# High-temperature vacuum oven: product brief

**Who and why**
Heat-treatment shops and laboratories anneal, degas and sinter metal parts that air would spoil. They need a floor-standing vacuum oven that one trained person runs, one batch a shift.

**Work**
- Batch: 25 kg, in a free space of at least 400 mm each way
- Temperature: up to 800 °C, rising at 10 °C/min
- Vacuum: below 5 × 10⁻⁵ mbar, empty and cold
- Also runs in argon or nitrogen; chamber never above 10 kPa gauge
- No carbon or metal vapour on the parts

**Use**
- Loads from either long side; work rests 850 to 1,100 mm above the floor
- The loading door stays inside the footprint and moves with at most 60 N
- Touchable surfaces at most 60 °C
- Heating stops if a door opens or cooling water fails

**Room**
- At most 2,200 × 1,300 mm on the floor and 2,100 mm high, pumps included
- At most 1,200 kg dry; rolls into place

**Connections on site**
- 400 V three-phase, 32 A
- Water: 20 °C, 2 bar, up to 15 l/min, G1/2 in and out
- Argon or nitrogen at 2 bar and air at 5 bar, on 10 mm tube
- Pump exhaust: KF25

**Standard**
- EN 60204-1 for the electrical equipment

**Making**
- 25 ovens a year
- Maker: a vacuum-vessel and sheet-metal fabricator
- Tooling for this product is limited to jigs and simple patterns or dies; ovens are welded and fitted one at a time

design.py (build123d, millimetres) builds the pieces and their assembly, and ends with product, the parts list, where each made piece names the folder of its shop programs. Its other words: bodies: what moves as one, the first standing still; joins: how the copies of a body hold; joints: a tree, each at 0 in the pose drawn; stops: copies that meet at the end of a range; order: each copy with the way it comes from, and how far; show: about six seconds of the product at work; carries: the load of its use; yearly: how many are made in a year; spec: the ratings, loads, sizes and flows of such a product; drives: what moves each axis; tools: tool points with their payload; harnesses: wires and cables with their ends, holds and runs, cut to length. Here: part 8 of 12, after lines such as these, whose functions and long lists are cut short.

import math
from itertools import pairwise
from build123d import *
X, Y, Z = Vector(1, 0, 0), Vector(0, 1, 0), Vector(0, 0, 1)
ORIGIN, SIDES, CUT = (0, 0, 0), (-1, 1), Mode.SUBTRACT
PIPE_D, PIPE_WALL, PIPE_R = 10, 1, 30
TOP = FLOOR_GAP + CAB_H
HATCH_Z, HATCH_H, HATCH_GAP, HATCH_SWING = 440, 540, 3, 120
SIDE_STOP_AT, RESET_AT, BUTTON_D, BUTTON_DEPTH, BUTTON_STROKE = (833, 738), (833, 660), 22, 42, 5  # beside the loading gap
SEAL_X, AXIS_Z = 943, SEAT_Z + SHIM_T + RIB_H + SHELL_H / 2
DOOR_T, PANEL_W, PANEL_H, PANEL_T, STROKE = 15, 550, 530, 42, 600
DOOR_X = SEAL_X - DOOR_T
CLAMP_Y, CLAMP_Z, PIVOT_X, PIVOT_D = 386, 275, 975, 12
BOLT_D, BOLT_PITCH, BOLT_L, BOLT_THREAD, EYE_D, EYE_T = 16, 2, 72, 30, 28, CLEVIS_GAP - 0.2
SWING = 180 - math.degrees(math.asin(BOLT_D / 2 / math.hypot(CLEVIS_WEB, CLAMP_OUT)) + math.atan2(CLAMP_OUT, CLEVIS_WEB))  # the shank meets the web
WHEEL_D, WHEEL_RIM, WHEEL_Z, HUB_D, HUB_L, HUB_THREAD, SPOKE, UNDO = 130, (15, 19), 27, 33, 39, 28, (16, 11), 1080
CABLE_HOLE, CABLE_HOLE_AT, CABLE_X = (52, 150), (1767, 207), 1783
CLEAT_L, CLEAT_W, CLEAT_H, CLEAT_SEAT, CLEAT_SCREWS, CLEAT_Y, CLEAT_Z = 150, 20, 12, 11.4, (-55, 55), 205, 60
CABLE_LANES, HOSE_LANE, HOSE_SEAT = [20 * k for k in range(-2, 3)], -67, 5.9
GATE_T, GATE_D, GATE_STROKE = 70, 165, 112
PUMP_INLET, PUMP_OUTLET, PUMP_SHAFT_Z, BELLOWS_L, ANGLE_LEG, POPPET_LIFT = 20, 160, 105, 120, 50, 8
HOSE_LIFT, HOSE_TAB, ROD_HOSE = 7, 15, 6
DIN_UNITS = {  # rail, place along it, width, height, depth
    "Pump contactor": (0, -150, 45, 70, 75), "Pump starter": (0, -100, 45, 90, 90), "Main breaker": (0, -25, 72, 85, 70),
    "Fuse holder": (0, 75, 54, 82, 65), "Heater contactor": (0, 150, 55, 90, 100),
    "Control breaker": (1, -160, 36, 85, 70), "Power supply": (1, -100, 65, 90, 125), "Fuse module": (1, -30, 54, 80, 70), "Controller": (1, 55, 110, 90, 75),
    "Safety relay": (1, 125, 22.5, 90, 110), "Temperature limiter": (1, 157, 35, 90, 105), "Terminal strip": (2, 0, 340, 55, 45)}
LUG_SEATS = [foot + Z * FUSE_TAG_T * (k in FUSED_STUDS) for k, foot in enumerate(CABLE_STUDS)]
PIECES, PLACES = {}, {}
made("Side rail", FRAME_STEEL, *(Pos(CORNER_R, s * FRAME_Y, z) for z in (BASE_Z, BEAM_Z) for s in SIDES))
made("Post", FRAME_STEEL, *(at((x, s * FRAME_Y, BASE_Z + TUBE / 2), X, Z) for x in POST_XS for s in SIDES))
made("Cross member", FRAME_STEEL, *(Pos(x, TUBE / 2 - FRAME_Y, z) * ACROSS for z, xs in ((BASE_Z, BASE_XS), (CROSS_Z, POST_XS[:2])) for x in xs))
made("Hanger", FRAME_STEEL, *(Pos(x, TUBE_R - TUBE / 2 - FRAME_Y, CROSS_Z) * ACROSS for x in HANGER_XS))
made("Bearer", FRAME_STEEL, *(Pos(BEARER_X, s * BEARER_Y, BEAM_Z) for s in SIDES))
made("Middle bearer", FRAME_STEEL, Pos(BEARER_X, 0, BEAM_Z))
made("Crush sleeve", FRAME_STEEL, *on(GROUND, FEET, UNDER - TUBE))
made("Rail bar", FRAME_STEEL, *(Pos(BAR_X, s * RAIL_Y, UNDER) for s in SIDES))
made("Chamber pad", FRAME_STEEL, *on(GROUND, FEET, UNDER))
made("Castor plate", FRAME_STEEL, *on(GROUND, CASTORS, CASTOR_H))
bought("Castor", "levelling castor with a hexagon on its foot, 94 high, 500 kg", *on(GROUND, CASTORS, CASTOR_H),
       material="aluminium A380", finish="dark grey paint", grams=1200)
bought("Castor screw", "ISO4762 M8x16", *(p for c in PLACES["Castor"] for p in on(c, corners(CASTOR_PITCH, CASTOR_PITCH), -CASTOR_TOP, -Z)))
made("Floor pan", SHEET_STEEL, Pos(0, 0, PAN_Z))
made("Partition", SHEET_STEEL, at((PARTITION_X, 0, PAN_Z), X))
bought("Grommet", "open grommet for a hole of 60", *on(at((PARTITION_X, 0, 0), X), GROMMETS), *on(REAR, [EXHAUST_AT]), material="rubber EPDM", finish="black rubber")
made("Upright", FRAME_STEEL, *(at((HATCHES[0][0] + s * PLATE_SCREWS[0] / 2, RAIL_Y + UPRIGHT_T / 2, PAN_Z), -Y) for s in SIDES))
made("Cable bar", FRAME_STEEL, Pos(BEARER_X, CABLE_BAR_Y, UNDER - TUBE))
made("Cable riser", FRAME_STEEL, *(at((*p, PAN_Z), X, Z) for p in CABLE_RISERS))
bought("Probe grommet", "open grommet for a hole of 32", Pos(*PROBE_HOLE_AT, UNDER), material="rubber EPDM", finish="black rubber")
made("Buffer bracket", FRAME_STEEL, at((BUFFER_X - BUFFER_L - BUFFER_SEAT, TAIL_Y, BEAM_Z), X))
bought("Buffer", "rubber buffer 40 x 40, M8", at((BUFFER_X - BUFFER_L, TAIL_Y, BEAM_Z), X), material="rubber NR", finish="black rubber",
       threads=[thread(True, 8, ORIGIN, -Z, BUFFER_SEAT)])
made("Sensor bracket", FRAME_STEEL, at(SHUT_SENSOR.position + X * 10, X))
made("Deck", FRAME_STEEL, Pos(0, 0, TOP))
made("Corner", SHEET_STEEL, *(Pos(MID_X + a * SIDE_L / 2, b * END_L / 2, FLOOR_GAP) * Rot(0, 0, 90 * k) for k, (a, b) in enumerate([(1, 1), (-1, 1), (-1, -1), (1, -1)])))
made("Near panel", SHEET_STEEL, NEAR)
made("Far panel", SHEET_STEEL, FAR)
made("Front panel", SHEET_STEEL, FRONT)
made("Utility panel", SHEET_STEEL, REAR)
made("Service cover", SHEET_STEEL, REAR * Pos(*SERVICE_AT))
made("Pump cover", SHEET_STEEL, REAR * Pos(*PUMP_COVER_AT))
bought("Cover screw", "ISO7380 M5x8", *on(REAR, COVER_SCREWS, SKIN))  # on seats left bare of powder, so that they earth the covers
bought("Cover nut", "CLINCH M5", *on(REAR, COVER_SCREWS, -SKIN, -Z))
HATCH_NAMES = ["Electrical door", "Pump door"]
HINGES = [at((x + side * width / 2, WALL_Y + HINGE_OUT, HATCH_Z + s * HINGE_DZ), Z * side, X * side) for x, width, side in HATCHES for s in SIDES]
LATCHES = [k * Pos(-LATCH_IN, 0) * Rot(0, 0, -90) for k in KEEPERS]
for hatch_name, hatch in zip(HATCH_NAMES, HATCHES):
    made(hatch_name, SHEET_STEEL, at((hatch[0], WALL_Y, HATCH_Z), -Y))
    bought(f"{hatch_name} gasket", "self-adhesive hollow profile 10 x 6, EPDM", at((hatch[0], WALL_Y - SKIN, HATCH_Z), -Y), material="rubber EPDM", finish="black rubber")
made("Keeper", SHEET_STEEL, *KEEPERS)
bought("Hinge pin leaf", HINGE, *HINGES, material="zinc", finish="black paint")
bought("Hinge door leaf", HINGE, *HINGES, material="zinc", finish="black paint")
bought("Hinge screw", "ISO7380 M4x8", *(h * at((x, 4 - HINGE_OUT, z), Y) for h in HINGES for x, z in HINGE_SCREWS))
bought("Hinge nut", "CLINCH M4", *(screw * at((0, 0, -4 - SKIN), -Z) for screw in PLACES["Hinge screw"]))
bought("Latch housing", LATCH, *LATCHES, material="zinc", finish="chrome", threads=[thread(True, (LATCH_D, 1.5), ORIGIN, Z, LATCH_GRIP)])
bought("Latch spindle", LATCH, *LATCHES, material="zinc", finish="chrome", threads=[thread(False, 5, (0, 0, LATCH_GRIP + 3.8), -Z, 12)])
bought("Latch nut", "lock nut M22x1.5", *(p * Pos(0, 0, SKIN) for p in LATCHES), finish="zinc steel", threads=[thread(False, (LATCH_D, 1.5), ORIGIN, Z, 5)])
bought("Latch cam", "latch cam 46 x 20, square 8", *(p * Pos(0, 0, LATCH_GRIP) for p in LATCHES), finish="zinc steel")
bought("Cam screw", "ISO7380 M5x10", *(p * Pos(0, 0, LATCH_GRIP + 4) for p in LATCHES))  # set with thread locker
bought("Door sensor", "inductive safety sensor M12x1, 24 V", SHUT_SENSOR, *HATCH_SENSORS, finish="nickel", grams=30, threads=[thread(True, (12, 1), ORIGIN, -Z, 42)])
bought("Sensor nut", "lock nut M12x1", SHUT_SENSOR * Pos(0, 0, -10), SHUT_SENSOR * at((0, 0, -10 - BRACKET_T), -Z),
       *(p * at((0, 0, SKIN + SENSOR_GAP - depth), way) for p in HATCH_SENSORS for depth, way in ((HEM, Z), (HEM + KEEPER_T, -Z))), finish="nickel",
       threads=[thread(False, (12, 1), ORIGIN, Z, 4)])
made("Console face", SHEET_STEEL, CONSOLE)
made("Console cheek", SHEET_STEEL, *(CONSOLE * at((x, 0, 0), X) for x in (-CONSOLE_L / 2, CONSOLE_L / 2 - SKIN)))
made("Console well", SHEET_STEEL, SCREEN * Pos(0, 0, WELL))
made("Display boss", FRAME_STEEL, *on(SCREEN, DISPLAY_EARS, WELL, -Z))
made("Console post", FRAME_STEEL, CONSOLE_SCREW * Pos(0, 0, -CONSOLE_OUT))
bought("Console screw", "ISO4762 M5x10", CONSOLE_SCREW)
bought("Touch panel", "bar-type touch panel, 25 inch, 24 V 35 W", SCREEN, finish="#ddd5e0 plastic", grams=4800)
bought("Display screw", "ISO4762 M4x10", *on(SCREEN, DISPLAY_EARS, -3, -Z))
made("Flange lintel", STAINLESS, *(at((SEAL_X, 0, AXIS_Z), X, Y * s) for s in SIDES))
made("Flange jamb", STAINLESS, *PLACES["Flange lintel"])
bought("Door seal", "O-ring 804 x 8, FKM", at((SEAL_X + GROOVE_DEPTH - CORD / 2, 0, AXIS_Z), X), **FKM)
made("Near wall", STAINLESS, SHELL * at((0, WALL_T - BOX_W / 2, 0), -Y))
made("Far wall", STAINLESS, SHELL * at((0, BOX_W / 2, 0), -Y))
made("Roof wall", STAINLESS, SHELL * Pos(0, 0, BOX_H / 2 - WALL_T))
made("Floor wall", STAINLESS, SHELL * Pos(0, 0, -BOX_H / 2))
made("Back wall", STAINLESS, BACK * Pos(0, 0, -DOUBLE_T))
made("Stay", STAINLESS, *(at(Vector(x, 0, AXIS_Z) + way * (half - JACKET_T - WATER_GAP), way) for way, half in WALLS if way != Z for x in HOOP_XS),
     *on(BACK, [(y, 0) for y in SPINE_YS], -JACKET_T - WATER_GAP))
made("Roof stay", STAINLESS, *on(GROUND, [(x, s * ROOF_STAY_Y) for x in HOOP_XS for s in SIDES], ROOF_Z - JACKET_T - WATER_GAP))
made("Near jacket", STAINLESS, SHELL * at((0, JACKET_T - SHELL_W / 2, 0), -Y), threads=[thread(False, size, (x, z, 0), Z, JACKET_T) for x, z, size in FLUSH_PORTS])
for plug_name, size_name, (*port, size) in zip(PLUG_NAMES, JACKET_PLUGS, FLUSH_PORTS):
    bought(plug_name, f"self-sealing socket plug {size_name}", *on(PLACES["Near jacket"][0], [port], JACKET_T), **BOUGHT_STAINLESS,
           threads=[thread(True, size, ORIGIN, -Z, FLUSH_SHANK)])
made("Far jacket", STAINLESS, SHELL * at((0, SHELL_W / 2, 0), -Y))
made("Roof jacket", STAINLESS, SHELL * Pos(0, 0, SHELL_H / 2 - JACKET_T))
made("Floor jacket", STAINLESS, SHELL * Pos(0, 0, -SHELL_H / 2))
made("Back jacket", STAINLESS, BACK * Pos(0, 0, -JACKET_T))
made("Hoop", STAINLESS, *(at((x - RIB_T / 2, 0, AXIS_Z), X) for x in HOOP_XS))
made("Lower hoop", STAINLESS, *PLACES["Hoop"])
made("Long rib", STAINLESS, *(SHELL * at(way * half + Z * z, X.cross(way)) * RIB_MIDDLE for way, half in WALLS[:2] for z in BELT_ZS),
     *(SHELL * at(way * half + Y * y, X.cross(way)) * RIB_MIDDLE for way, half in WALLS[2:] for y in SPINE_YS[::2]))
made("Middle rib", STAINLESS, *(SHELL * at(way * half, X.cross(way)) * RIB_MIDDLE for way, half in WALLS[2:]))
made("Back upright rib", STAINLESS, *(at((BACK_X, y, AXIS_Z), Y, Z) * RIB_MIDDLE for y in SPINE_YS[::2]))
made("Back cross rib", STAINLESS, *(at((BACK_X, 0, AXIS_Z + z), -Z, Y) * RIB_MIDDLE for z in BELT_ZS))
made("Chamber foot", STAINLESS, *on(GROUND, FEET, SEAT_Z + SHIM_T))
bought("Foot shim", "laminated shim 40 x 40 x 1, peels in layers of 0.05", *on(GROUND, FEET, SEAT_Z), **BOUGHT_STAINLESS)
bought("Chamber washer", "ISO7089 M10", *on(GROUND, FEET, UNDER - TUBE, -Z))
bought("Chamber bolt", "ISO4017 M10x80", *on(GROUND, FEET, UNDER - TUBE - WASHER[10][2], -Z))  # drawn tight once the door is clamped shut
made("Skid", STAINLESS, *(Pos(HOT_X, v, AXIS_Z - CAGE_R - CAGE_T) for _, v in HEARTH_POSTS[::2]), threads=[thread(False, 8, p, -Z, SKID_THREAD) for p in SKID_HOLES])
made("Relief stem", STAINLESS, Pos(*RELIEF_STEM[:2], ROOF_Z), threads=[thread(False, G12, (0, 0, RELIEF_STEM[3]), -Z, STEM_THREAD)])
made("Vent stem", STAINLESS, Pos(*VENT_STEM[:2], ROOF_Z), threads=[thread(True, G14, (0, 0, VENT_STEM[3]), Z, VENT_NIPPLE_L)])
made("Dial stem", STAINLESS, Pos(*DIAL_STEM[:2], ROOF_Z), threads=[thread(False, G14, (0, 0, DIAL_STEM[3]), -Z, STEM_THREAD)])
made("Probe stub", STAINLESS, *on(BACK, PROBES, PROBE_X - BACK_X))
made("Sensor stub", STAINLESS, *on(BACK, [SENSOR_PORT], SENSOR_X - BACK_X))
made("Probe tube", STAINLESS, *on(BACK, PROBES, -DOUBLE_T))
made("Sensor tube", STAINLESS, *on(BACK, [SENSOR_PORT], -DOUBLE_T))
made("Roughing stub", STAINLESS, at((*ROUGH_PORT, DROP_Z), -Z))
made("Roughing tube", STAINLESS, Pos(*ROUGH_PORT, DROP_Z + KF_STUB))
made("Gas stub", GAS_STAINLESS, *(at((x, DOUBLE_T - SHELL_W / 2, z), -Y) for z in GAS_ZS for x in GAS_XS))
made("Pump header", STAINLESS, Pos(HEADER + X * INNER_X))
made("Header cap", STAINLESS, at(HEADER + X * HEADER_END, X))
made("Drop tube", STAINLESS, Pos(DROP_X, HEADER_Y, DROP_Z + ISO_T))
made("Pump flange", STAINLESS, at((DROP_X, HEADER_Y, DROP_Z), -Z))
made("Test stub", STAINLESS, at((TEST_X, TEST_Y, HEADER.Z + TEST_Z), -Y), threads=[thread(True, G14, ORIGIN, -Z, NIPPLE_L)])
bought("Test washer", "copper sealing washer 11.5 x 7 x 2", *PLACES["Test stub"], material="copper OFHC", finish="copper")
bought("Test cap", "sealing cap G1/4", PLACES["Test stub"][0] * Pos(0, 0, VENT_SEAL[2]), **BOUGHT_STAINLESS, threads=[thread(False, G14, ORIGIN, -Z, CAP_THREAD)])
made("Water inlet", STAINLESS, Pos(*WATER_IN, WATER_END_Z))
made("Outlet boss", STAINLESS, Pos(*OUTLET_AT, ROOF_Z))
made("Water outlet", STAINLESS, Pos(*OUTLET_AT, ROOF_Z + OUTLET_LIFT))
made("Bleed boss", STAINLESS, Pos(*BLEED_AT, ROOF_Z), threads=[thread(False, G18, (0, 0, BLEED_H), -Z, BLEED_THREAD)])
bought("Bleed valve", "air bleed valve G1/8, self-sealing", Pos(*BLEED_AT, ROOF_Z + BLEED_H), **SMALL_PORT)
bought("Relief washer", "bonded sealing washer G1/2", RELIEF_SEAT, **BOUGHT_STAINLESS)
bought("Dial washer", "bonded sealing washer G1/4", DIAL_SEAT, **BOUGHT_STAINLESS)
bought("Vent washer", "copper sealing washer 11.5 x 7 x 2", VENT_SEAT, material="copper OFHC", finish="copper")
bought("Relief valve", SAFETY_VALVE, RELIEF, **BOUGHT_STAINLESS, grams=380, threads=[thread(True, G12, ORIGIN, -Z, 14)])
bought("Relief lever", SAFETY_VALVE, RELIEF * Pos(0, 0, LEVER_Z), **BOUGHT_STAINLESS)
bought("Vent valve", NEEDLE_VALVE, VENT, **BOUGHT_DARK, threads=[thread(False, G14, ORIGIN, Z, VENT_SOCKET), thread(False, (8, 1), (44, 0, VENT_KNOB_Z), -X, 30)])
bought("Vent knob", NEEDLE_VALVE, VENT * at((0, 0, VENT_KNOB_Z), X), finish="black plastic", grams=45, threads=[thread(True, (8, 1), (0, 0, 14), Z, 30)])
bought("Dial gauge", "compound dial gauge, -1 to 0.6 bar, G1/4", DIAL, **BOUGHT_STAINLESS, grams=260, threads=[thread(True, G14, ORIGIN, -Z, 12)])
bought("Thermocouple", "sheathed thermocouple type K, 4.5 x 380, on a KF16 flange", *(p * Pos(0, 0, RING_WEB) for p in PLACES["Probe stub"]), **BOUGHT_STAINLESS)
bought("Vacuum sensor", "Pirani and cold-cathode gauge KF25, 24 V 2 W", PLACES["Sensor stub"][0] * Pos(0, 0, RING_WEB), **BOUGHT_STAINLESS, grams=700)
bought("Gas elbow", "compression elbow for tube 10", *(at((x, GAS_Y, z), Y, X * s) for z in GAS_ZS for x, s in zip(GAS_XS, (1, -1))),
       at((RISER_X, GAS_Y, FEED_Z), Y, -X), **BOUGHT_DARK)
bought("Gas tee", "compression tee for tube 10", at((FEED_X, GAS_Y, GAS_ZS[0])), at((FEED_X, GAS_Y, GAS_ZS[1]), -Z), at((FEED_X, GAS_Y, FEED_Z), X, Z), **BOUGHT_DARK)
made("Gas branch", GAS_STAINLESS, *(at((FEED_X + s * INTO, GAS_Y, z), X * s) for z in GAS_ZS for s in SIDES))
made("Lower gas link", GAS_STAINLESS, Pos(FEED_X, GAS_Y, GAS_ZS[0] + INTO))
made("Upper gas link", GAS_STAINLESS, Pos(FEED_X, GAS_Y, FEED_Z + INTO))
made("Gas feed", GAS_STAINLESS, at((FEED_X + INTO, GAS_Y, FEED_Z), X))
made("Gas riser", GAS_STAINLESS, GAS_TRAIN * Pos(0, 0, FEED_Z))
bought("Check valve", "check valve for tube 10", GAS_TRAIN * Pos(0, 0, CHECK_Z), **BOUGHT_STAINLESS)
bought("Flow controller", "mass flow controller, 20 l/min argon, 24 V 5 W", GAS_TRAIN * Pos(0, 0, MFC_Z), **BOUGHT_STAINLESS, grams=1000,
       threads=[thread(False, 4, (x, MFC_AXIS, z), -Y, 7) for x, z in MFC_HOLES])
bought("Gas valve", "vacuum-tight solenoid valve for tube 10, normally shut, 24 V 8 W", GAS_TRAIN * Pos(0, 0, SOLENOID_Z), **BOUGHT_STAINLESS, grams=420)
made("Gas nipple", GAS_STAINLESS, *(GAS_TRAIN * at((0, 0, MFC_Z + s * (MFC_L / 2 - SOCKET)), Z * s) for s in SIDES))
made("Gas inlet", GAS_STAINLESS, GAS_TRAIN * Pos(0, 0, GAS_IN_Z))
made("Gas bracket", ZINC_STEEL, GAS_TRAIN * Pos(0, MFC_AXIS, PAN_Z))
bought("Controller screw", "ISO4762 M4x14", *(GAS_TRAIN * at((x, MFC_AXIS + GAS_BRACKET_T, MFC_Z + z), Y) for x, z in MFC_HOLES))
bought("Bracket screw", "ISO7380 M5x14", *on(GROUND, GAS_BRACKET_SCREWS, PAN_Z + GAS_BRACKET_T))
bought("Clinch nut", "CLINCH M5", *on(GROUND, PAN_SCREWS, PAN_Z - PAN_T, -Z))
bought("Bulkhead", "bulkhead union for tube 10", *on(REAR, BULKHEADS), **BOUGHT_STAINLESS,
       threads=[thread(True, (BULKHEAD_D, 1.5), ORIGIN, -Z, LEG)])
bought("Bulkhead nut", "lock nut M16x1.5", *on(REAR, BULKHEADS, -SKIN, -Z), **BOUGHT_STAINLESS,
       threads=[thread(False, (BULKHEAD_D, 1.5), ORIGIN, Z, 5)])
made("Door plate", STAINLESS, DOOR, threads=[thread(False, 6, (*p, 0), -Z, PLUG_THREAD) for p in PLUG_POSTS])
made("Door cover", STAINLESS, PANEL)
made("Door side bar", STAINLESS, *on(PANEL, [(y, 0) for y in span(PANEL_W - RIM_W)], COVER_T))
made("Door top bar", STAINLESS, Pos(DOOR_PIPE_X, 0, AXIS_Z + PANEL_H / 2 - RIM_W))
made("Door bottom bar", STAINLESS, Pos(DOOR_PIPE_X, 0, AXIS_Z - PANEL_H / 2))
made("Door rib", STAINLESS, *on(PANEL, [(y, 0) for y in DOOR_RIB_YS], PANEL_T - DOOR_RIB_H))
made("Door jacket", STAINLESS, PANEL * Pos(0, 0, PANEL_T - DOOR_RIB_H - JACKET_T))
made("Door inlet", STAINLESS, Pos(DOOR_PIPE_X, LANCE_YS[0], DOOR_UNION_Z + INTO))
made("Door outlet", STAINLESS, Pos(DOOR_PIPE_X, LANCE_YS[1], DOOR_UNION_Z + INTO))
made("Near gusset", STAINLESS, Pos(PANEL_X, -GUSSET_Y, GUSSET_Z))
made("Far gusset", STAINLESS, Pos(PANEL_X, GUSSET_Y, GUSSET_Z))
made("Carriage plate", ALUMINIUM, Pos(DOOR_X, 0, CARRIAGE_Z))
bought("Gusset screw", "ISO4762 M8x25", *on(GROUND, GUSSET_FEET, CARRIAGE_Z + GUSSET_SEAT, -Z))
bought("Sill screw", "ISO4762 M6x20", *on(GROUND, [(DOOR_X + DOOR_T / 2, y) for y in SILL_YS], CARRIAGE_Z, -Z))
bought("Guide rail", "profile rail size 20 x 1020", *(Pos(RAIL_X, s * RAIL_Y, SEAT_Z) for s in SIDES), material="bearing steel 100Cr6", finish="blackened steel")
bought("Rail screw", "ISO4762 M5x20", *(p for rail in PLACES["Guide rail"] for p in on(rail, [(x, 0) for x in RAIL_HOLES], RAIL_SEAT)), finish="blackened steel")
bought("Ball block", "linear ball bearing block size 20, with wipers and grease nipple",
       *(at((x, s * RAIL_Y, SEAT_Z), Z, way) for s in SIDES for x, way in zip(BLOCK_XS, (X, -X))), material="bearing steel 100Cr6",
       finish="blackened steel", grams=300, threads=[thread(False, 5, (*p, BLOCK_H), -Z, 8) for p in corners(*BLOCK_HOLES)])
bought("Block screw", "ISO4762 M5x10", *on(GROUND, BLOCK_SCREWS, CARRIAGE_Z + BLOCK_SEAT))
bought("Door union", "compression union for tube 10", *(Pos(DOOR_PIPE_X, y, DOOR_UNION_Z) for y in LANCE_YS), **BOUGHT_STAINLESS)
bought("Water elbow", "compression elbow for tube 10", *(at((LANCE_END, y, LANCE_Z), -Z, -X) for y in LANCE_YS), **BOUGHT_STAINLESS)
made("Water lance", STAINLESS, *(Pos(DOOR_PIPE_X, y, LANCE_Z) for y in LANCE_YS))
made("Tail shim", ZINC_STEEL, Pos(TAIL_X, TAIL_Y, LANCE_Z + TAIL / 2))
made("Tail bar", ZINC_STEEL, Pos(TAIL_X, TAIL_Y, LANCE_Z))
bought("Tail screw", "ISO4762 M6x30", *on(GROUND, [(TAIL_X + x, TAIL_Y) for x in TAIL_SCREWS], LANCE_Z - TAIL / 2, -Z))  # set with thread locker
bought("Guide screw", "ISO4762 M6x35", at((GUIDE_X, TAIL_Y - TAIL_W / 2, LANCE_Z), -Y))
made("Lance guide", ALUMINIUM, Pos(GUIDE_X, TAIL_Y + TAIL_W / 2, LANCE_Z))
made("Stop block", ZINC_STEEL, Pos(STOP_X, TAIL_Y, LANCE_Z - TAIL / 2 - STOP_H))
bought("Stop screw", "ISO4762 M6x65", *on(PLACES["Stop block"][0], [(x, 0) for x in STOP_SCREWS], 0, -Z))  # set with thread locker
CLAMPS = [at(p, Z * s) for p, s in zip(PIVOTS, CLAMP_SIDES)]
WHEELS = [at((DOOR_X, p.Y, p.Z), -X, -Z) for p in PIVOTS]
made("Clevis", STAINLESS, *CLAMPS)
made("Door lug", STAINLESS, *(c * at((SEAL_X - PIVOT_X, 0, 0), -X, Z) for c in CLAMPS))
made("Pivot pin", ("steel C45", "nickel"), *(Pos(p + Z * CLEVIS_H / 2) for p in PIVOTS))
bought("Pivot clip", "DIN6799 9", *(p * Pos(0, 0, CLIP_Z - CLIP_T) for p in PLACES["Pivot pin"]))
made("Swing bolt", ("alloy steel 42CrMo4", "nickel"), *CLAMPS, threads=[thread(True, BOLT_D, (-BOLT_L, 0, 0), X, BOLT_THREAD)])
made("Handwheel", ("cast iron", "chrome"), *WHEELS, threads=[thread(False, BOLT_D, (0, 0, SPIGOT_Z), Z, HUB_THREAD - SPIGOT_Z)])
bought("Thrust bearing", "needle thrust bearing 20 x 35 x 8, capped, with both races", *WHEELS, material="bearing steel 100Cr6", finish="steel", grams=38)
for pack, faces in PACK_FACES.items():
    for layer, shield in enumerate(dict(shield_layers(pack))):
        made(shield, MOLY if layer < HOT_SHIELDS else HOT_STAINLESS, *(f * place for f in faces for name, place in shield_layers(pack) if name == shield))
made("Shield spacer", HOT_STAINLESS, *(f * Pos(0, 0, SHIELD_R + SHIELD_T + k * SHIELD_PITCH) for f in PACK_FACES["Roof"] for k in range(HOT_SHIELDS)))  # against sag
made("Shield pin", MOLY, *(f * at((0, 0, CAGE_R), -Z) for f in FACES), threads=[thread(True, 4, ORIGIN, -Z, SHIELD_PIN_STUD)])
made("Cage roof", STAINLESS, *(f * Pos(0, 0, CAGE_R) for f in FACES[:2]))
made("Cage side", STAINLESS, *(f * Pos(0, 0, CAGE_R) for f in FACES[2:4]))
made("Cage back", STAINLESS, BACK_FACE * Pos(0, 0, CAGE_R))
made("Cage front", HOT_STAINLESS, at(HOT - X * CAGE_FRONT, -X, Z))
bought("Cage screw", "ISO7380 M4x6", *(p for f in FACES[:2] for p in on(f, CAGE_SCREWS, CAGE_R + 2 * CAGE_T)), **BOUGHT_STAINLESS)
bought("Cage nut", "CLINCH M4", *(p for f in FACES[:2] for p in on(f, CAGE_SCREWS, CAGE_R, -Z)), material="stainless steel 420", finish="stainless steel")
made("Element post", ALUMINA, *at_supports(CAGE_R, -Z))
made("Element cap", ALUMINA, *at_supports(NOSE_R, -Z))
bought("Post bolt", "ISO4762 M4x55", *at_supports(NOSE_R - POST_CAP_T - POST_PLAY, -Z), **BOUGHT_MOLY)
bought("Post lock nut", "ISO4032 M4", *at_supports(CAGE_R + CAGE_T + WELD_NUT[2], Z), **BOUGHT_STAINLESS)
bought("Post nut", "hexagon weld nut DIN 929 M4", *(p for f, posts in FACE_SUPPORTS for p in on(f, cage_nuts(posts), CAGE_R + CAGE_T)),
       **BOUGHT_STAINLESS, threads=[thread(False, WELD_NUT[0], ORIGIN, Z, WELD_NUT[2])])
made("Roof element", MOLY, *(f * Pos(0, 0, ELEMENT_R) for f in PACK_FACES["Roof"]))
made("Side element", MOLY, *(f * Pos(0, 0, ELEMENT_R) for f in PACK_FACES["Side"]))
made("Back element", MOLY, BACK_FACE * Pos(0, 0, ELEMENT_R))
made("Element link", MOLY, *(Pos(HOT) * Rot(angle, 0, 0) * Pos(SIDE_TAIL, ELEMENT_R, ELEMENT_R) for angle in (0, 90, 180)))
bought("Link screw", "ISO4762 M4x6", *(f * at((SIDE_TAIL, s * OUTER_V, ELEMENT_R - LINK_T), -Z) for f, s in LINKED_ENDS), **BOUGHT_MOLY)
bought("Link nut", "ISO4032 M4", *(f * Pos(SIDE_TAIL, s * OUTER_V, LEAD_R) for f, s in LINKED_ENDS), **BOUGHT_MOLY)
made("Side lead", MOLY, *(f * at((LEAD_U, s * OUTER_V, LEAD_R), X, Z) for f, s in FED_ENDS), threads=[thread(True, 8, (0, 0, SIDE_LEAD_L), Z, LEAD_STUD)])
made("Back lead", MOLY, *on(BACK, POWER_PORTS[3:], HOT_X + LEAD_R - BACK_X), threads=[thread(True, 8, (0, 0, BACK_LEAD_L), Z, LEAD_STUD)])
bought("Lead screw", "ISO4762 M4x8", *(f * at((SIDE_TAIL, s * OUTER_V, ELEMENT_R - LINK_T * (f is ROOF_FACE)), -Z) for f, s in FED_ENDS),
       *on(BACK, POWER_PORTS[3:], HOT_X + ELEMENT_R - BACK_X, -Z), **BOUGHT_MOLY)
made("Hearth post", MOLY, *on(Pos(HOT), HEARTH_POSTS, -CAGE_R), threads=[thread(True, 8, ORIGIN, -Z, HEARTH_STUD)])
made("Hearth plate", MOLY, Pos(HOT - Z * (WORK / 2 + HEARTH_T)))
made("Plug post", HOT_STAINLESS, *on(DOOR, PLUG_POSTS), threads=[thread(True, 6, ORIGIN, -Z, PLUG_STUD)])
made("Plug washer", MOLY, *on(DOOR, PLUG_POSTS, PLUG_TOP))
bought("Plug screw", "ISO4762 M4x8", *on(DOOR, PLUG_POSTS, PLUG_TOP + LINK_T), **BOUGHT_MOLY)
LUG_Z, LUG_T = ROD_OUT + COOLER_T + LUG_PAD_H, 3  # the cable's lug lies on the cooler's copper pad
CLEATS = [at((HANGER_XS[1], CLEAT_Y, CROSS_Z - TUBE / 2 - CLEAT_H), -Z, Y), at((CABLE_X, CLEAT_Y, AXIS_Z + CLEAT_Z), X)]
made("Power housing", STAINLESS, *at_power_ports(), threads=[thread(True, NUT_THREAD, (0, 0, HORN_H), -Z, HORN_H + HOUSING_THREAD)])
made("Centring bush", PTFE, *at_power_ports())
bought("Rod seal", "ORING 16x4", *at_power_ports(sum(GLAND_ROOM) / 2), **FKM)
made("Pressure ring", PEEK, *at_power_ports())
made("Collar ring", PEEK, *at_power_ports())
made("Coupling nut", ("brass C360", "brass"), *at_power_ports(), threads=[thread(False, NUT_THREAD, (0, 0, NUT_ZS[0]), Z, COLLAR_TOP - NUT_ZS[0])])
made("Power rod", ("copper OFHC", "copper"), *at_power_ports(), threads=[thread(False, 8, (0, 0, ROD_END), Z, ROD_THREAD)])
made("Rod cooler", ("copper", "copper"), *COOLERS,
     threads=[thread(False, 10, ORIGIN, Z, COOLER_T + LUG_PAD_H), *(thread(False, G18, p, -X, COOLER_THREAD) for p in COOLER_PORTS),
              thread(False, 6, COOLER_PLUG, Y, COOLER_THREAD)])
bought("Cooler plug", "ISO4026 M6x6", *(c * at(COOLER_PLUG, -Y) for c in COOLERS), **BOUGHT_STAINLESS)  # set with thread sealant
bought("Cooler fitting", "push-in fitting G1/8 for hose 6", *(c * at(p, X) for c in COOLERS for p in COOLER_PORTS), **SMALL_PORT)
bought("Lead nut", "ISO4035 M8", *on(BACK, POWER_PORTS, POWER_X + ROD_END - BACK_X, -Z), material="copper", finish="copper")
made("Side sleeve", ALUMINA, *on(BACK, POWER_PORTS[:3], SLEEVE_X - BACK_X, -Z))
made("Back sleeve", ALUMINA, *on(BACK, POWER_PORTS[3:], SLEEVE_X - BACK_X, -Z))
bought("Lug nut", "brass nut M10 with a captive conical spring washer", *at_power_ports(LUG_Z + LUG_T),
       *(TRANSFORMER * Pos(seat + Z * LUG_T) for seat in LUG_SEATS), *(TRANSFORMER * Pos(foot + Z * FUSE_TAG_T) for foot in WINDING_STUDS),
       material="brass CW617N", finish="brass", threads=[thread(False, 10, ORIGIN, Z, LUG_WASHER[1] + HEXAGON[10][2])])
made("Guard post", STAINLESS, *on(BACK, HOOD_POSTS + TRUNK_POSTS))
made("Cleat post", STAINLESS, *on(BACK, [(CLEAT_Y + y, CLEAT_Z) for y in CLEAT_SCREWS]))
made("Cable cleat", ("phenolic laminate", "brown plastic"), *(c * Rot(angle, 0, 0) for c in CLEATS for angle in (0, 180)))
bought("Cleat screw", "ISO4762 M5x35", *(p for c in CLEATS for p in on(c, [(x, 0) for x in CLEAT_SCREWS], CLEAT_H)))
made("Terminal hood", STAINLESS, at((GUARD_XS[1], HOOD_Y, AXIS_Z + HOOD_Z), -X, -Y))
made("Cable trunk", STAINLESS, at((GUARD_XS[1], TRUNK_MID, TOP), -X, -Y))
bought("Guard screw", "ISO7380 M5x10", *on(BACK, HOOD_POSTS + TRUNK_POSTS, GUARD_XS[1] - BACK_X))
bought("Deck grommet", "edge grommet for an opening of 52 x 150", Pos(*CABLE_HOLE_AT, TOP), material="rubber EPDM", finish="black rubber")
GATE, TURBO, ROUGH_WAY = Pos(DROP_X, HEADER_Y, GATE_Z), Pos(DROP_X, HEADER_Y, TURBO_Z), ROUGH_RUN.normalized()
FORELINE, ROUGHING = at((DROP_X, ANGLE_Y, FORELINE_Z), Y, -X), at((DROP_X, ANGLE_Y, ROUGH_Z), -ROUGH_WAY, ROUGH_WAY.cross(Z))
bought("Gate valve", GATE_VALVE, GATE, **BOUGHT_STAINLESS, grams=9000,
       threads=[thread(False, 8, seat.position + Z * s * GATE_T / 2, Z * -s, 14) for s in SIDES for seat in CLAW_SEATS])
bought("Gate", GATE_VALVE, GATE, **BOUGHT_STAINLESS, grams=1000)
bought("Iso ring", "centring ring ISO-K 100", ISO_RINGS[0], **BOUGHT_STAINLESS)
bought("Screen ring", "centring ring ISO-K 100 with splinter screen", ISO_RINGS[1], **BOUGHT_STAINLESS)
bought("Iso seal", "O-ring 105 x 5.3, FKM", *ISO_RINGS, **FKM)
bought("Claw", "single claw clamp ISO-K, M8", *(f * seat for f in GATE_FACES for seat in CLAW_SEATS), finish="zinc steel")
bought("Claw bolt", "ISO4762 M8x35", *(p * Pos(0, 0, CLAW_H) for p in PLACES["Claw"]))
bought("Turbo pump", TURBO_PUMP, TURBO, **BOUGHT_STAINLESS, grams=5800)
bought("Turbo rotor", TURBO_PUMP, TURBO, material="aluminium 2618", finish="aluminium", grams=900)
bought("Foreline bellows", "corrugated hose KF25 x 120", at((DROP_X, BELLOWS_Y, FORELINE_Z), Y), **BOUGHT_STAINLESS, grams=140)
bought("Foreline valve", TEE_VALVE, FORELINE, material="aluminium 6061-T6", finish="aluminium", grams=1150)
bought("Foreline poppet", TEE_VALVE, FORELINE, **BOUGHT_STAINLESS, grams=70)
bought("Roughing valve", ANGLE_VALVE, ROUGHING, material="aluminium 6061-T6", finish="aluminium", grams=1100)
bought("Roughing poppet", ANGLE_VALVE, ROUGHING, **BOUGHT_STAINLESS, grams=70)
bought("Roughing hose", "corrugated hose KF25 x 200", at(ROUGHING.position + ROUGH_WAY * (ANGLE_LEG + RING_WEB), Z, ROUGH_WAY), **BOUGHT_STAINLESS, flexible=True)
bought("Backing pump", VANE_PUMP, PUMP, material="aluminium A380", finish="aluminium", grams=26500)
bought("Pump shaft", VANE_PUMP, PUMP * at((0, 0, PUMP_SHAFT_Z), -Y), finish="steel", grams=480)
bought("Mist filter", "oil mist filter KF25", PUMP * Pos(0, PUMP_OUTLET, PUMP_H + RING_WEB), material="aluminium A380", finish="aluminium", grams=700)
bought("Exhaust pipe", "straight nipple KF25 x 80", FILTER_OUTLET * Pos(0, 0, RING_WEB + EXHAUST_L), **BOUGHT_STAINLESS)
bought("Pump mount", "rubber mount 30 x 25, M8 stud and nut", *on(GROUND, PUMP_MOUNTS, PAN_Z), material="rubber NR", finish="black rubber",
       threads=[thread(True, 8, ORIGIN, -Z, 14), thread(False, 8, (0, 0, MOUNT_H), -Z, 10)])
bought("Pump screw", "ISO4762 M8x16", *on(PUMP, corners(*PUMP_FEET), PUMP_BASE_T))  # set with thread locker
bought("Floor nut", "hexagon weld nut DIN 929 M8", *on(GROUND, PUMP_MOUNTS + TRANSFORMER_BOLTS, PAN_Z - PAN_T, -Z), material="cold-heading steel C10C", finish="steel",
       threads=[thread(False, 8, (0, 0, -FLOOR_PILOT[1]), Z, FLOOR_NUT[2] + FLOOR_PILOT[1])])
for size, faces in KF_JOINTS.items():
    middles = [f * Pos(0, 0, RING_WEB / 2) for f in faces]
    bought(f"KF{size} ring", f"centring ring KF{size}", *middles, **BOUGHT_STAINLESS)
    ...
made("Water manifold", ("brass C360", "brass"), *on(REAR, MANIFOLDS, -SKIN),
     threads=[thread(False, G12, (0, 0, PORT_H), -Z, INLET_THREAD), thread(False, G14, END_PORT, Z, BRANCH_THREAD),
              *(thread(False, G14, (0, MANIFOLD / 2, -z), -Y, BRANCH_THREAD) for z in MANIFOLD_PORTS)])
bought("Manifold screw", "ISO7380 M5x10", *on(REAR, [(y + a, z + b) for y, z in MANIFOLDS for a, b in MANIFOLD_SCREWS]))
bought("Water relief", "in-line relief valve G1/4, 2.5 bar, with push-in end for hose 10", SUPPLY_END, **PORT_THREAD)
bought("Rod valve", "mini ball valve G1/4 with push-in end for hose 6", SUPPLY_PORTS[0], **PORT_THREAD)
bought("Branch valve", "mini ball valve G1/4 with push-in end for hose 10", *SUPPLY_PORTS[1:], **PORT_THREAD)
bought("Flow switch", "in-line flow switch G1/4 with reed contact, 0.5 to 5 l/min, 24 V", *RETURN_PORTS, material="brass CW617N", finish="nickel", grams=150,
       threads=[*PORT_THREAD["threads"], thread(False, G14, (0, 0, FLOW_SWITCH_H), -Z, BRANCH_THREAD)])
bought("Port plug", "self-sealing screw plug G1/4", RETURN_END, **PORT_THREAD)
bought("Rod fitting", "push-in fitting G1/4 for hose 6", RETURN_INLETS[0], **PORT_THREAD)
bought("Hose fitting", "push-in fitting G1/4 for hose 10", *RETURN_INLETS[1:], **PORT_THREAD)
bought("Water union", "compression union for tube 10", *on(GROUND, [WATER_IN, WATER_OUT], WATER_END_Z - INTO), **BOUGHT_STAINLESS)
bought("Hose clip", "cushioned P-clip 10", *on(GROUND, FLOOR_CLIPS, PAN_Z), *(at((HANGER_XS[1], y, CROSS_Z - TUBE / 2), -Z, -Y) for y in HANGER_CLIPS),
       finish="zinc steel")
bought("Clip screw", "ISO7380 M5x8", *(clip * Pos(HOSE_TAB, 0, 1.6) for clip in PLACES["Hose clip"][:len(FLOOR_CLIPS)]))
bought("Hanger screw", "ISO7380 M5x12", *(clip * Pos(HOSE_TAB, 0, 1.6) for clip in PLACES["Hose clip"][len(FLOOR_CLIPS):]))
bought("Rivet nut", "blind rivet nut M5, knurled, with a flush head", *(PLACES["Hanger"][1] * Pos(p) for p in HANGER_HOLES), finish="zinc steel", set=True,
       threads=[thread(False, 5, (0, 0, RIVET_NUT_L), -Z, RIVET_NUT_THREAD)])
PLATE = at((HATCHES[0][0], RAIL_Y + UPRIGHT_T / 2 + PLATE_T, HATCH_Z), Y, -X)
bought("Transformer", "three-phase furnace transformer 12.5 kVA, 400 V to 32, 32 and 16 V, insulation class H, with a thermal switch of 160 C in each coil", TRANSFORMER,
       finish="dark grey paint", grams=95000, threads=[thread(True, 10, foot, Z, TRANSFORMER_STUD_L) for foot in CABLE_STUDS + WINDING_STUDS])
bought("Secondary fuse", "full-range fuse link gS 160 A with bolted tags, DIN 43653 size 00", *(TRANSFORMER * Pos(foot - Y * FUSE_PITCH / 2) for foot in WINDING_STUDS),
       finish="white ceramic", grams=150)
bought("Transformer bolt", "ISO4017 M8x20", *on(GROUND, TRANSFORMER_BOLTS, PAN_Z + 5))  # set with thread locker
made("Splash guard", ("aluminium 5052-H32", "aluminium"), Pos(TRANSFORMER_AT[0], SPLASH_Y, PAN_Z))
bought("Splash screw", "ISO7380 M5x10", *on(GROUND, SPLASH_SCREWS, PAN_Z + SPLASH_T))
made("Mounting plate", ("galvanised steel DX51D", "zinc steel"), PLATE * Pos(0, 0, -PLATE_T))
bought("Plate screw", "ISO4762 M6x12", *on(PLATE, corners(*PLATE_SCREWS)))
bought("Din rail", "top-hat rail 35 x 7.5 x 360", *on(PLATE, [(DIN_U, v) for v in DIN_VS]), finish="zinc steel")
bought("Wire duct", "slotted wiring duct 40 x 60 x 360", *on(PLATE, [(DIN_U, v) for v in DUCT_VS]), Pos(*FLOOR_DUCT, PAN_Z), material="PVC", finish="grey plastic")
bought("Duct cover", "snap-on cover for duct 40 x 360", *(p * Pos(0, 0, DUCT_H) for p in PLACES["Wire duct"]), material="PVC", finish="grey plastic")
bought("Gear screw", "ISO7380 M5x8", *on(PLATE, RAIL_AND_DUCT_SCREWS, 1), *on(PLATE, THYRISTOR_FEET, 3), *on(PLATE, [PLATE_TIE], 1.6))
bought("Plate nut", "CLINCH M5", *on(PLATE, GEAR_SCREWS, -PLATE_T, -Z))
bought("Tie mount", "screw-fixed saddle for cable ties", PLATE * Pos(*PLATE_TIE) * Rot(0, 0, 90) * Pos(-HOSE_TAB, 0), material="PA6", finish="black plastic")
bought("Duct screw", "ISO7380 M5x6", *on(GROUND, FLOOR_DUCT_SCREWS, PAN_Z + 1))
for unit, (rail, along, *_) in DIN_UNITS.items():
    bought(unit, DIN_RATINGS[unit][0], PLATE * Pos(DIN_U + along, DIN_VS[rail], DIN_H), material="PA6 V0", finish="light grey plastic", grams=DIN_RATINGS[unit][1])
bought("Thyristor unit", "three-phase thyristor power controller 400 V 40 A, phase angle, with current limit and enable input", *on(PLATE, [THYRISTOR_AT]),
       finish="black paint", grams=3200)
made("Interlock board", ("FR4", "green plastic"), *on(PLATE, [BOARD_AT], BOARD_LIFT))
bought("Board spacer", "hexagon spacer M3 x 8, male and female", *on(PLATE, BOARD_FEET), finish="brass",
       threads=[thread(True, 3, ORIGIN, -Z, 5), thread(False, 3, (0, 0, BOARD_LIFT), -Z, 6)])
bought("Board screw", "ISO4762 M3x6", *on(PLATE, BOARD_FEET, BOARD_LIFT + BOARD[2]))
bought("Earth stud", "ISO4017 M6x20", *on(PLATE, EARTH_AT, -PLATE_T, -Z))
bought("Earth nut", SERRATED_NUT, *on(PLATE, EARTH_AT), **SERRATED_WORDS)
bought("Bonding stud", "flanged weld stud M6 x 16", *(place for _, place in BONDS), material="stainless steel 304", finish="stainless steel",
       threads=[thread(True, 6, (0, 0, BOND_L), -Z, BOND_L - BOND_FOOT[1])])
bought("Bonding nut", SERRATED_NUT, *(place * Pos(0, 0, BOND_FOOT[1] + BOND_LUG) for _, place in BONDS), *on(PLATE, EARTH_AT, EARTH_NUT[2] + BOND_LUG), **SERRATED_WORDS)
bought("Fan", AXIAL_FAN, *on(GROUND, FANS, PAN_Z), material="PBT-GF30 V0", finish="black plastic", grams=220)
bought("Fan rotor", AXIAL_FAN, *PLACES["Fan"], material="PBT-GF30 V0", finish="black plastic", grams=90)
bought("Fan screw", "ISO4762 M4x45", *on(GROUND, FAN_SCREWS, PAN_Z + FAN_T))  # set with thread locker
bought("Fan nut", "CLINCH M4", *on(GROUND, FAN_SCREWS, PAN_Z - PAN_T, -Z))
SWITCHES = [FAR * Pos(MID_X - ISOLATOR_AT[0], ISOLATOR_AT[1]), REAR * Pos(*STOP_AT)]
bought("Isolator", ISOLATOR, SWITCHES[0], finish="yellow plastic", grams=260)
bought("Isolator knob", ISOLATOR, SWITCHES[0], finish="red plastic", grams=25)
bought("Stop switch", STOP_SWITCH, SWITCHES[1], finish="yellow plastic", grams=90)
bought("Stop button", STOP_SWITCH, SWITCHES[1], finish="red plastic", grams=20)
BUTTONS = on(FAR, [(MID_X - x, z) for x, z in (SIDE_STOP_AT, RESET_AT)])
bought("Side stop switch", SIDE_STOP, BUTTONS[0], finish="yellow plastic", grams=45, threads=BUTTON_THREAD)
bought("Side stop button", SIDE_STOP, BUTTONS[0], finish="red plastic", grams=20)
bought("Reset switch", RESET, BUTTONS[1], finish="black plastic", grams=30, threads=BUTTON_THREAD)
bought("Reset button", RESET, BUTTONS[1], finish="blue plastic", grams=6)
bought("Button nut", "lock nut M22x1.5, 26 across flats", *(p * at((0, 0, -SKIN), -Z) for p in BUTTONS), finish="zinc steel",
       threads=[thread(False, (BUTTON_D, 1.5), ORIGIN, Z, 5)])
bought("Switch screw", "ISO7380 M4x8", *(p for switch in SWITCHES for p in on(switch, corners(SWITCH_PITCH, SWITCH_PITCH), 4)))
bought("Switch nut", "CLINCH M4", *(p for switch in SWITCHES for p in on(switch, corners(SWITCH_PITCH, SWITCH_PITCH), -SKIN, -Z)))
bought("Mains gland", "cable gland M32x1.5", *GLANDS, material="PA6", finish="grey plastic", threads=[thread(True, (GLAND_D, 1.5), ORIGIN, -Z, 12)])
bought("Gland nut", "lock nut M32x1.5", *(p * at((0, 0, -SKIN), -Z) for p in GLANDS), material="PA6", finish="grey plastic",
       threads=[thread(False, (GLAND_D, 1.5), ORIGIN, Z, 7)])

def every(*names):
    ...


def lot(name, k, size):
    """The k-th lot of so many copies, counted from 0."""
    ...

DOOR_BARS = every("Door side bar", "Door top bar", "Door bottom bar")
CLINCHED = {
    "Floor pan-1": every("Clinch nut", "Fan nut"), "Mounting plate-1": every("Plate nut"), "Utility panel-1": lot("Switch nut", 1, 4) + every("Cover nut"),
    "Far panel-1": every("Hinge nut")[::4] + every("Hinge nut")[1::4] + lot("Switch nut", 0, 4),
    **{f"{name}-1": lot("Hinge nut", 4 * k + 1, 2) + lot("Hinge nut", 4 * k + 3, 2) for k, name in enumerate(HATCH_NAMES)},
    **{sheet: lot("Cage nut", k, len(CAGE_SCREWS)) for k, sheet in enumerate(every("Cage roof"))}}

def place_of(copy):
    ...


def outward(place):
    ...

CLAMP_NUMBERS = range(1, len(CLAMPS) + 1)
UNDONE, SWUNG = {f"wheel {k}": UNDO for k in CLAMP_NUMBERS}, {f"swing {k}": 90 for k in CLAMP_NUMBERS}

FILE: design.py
BODIES = {
    "frame": ["Deck-1"],
    "door": [*DOOR_BARS, *every(
        "Door plate", "Door cover", "Door rib", "Door jacket", "Door inlet", "Door outlet", "Door lug", "Door union", "Near gusset", "Far gusset", "Carriage plate",
        "Gusset screw", "Sill screw", "Ball block", "Block screw", "Water elbow", "Water lance", "Tail shim", "Tail bar", "Tail screw", "Lance guide", "Stop block",
        "Stop screw", "Guide screw", "Plug post", "Door hot shield", "Door second shield", "Door shield", "Plug washer", "Plug screw")],
    **{f"bolt {k}": [f"Swing bolt-{k}"] for k in CLAMP_NUMBERS}, **{f"handwheel {k}": [f"Handwheel-{k}", f"Thrust bearing-{k}"] for k in CLAMP_NUMBERS},
    **{name.lower(): [f"{name}-1", f"Latch housing-{k + 1}", f"Latch nut-{k + 1}", f"Bonding stud-{k + 5}", f"Bonding nut-{k + 5}",
                      *lot("Hinge door leaf", k, 2), *lot("Hinge screw", 4 * k + 1, 2), *lot("Hinge screw", 4 * k + 3, 2), *CLINCHED[f"{name}-1"]]
       for k, name in enumerate(HATCH_NAMES)},
    **{f"latch {k}": [f"Latch spindle-{k}", f"Latch cam-{k}", f"Cam screw-{k}"] for k in (1, 2)}, **{f"fan rotor {k}": [f"Fan rotor-{k}"] for k in (1, 2)},
    **{name.lower(): [f"{name}-1"] for name in ("Gate", "Turbo rotor", "Pump shaft", "Foreline poppet", "Roughing poppet", "Vent knob", "Relief lever",
        "Isolator knob", "Stop button", "Side stop button", "Reset button")}}


def joint(name, kind, moves, place, axis, limits=None, base="frame", **more):
    return {"name": name, "type": kind, "on": base, "moves": moves, "at": list(place.position), "axis": list(axis), **({"range": limits} if limits else {}), **more}

JOINTS = [
    joint("door", "slide", "door", PLACES["Ball block"][0], -X, [0, STROKE], after={**UNDONE, **SWUNG}, holds_by="hand"),
    *(joint(f"swing {k}", "hinge", f"bolt {k}", c, -outward(c), [0, SWING], after={f"wheel {k}": UNDO}, holds_by="hand") for k, c in enumerate(CLAMPS, 1)),
    *(joint(f"wheel {k}", "screw", f"handwheel {k}", w, -X, [0, 360 * (BOLT_L - PIVOT_X + DOOR_X) / BOLT_PITCH], f"bolt {k}", pitch=BOLT_PITCH, comes_out=True)
        for k, w in enumerate(WHEELS, 1)),
    joint("gate", "slide", "gate", GATE, Y, [0, GATE_STROKE]),
    joint("foreline valve", "slide", "foreline poppet", FORELINE, outward(FORELINE), [0, POPPET_LIFT]),
    joint("roughing valve", "slide", "roughing poppet", ROUGHING, outward(ROUGHING), [0, POPPET_LIFT]),
    joint("turbo", "hinge", "turbo rotor", TURBO, Z),
    joint("backing pump", "hinge", "pump shaft", PLACES["Pump shaft"][0], Y),
    *(joint(f"fan {k}", "hinge", f"fan rotor {k}", fan, Z) for k, fan in enumerate(PLACES["Fan"], 1)),
    joint("vent", "screw", "vent knob", PLACES["Vent knob"][0], X, [0, 1440], pitch=1),
    joint("relief", "hinge", "relief lever", PLACES["Relief lever"][0], -X, [0, 30], holds_by="hand"),
    joint("isolator", "hinge", "isolator knob", SWITCHES[0], Y, [0, 90], holds_by=every("Isolator", "Isolator knob")),
    joint("emergency stop", "slide", "stop button", SWITCHES[1], -X, [0, BUTTON_STROKE], holds_by=every("Stop switch", "Stop button")),
    joint("side stop", "slide", "side stop button", BUTTONS[0], -Y, [0, BUTTON_STROKE], holds_by=every("Side stop switch", "Side stop button")),
    joint("reset", "slide", "reset button", BUTTONS[1], -Y, [0, BUTTON_STROKE], holds_by="hand"),
    *(joint(name.lower(), "hinge", name.lower(), HINGES[2 * k], -outward(HINGES[2 * k]), [0, HATCH_SWING], holds_by="hand") for k, name in enumerate(HATCH_NAMES)),
    *(joint(f"latch {k}", "hinge", f"latch {k}", LATCHES[k - 1], -Y, [0, 90], name.lower(), holds_by=[f"Latch housing-{k}", f"Latch spindle-{k}"])
        for k, name in enumerate(HATCH_NAMES, 1))]


# ================================================================ cables and hoses
# Supplies
#   400 V, three phases and neutral, 23 A: mains gland, isolator, main breaker of 32 A.
#   Heaters: fuses of 25 A, contactor, thyristor unit, transformer in delta; 32, 32 and 16 V at 150 A, each through a fuse of 160 A, to the feedthroughs.
#   The two windings of 32 V share their star point, so that their common cable carries 150 A too.
#   Backing pump, 400 V 1.5 A: starter and contactor, whose fourth pole switches the turbo drive.
#   24 V 20 A: control breaker, power supply, and a fuse module with ways for turbo drive, screen and fans, control, and sensors.
#   Its 0 V is bonded to earth at one point, from the fuse module to the strip's earth terminal, so that a first earth fault blows a fuse (EN 60204-1, 9.4.3).
# Each unit, its drive or input, and its harness
#   Elements: thyristor unit and transformer; heater cables 1 to 5.
#   Backing pump and turbo drive: pump contactor. Gate, foreline and roughing valves: controller outputs. Pump bay fan: fuse module. All in the pump loom.
#   Control probe, vacuum gauge, turbo start and speed: controller. Limit probe: limiter. Chamber door sensor: interlock board. All in the chamber loom.
#   Gas valve, flow controller and touch panel: controller. Three flow switches in series: interlock board. Rear stop button: safety relay. All in the utility loom.
#   Side stop button and reset button: safety relay; control wiring.
#   Service door sensors, and the transformer's thermal switches in series with the limiter: interlock board; their own loom. Switchgear fan: fuse module; its own lead.
# Either stop button drops the safety relay, and with it the controller's outputs, both contactors and all electric valves; the controller sees this and ends its program.
# The relay comes back only by the reset button, and only if the mirror contacts show that both contactors have dropped.
# A tripped starter drops the pump contactor and the turbo drive; the controller sees this, shuts the vacuum valves and stops heating.
# Each door sensor, each flow switch, each thermal switch and the temperature limiter drop the heater contactor and block the thyristors, through the interlock board.
# Earth comes to the mounting plate, and by straps to terminal strip, frame, transformer, chamber and both service doors.
def point(copy, local=ORIGIN):
    return (place_of(copy) * Pos(local)).position


def end(copy, by, local, way):
    return {"on": copy, "by": by, "at": list(point(copy, local)), "out": list(way), **({"keyed": "label sleeve"} if by == "M8 3" else {})}


def lug(copy, local, way, size=10, axis=None):
    return {**end(copy, f"ring M{size}", local, way), "row": list(axis or outward(place_of(copy)))}


def hose(name, start, finish, *route):
    """A hose between two fittings; the route holds free lengths, points and clips."""
    clips = {stop: {"by": stop, "at": list(point(stop, (0, 0, HOSE_LIFT))), "along": list(place_of(stop).y_axis.direction)} for stop in route if isinstance(stop, str)}
    return {"name": name, "after": "Hanger screw-2", "ends": {"a": start, "b": finish}, "holds": clips, "runs": [["a", *route, "b"]],
            "cables": [{"kind": "PU hose 10x7", "d": PIPE_D, "from": "a", "to": "b"}]}


def behind(x, *points):
    """Points behind the chamber, given as y and z from its axis."""
    return [(x, y, AXIS_Z + z) for y, z in points]


def cleat_seat(n, lane):
    return {"by": f"Cable cleat-{2 * n}", "at": list((CLEATS[n - 1] * Pos(lane, 0)).position), "along": list(CLEATS[n - 1].y_axis.direction)}


def heater_cable(k, net, stud, way, *points):
    """From its stud on the transformer, where it lies on a fuse's tag if it is live, through its own seat of the cleats and up the trunk, to a feedthrough."""
    start, lane = lug("Transformer-1", LUG_SEATS[stud], -Y), CLEAT_Y + CABLE_LANES[stud]
    cleats = {f"cleat {n}": cleat_seat(n, CABLE_LANES[stud]) for n, cleat in enumerate(CLEATS, 1) if cleat.position.Z < point(f"Power rod-{k}").Z}
    (x, _, z), level = start["at"], CLEATS[0].position.Z
    drip = [(x + 8, lane + 20, z), (x + 60, lane, z - 15), (1500, lane, z - 15), (1555, lane, z + 50)]  # water that runs down the cable falls off here
    route = ["a", *drip, (1580, lane, level - 25), (1615, lane, level), "cleat 1", (CABLE_X - 55, lane, level + 12),
             (CABLE_X - 6, lane, level + 65), (CABLE_X, lane, TOP + 40), *list(cleats)[1:], *behind(CABLE_X, *points), "b"]
    return harness(f"Heater cable {k}", {"a": start, "b": lug(f"Power rod-{k}", (0, 0, LUG_Z), way)}, cleats, route, after="Cable cleat-1",
                   wires=[[net, "a.1", "b.1", "50 mm2 silicone black", 150]])


INTERLOCKS = ("Door shut", "Hatch 1 shut", "Hatch 2 shut", "Water flows", "Under limit")
SENSOR_SUPPLY, M8_PINS = ("Sensor 24V", "0V"), (1, 3, 4)
FIELD = {  # each unit's place on the terminal strip, its cable, amps and nets, and its own pins where these don't count from 1
    "hatch 1": (-157, "3x0.34 cable", 0.05, (*SENSOR_SUPPLY, INTERLOCKS[1]), None),
    "hatch 2": (-139, "3x0.34 cable", 0.05, (*SENSOR_SUPPLY, INTERLOCKS[2]), None),
    "control probe": (-118, "2x0.22 type K cable", 0, ("Control K+", "Control K-"), None),
    "limit probe": (-106, "2x0.22 type K cable", 0, ("Limit K+", "Limit K-"), None),
    "turbo control": (-91, "3x0.25 cable", 0.05, ("Turbo start", "0V", "Turbo at speed"), M8_PINS),
    "gauge": (-73, "3x0.25 screened cable", 0.1, (*SENSOR_SUPPLY, "Pressure"), M8_PINS),
    "door": (-55, "3x0.34 cable", 0.05, (*SENSOR_SUPPLY, INTERLOCKS[0]), None),
    "windings": (-34, "2x0.34 cable", 0.05, ("Limiter closed", INTERLOCKS[4]), None),
    "roughing": (-22, "2x0.5 cable", 0.4, ("Roughing 24V", "0V"), M8_PINS),
    "motor": (-4, "4x1.5 cable", 1.5, ("U1", "V1", "W1", "PE"), None),
    "turbo": (20, "2x2.5 cable", 7.5, ("Turbo 24V", "0V"), M8_PINS),
    "foreline": (32, "2x0.5 cable", 0.4, ("Foreline 24V", "0V"), M8_PINS),
    "gate": (44, "2x0.5 cable", 0.1, ("Gate 24V", "0V"), M8_PINS),
    "fan": (56, "2x0.5 cable", 0.25, ("Screen 24V", "0V"), None),
    "gas": (68, "2x0.5 cable", 0.35, ("Gas 24V", "0V"), M8_PINS),
    "screen": (80, "2x0.75 cable", 1.5, ("Screen 24V", "0V"), None),
    "gas flow": (98, "4x0.25 screened cable", 0.2, (*SENSOR_SUPPLY, "Gas set", "Gas flow"), (1, 3, 2, 4)),
    "water": (122, "2x0.34 cable", 0.05, (SENSOR_SUPPLY[0], INTERLOCKS[3]), None),
    "bay fan": (134, "2x0.5 cable", 0.25, ("Screen 24V", "0V"), None),
    "stop": (152, "4x0.34 cable", 0.05, ("Stop 1A", "Stop 1B", "Stop 2A", "Stop 2B"), None)}
CORE_ORDER = ("brown", "blue", "black", "white", "grey")
CORE_COLOURS = {"0V": "blue", "PE": "green-yellow", "K+": "green", "K-": "white", "V1": "black", "W1": "grey"}
PLUG_LENGTHS = {"M8 3": 30, "M12 4": 40, "RJ45": 22, "pluggable 5.08 2": 12, "ring M6": 11, "ring M10": 11, "ferrule": 5}
DRESSED, SLEEVED = {"dressed": True}, {"dressed": True, "cover": "grey sleeve"}


def panel(u, v, height):
    """A point over the mounting plate."""
    return tuple((PLATE * Pos(u, v, height)).position)


def terminals(unit, side=-1):
    """A unit's ferrules in the strip, on its field side (-1) or on its inner side."""
    return {**end("Terminal strip-1", "ferrule", (FIELD[unit][0], side * DIN_UNITS["Terminal strip"][3] / 2, 20), Z * side), "row": list(X), "pitch": 6}


def field_cable(unit):
    _, kind, amps, nets, pins = FIELD[unit]
    cores = [[net, str(k), str(pins[k - 1] if pins else k), CORE_COLOURS.get(net[-2:], colour), amps * (net != "PE")]
             for k, (net, colour) in enumerate(zip(nets, CORE_ORDER), 1)]
    return {"kind": kind, "from": f"{unit} terminals", "to": unit, "cores": cores}
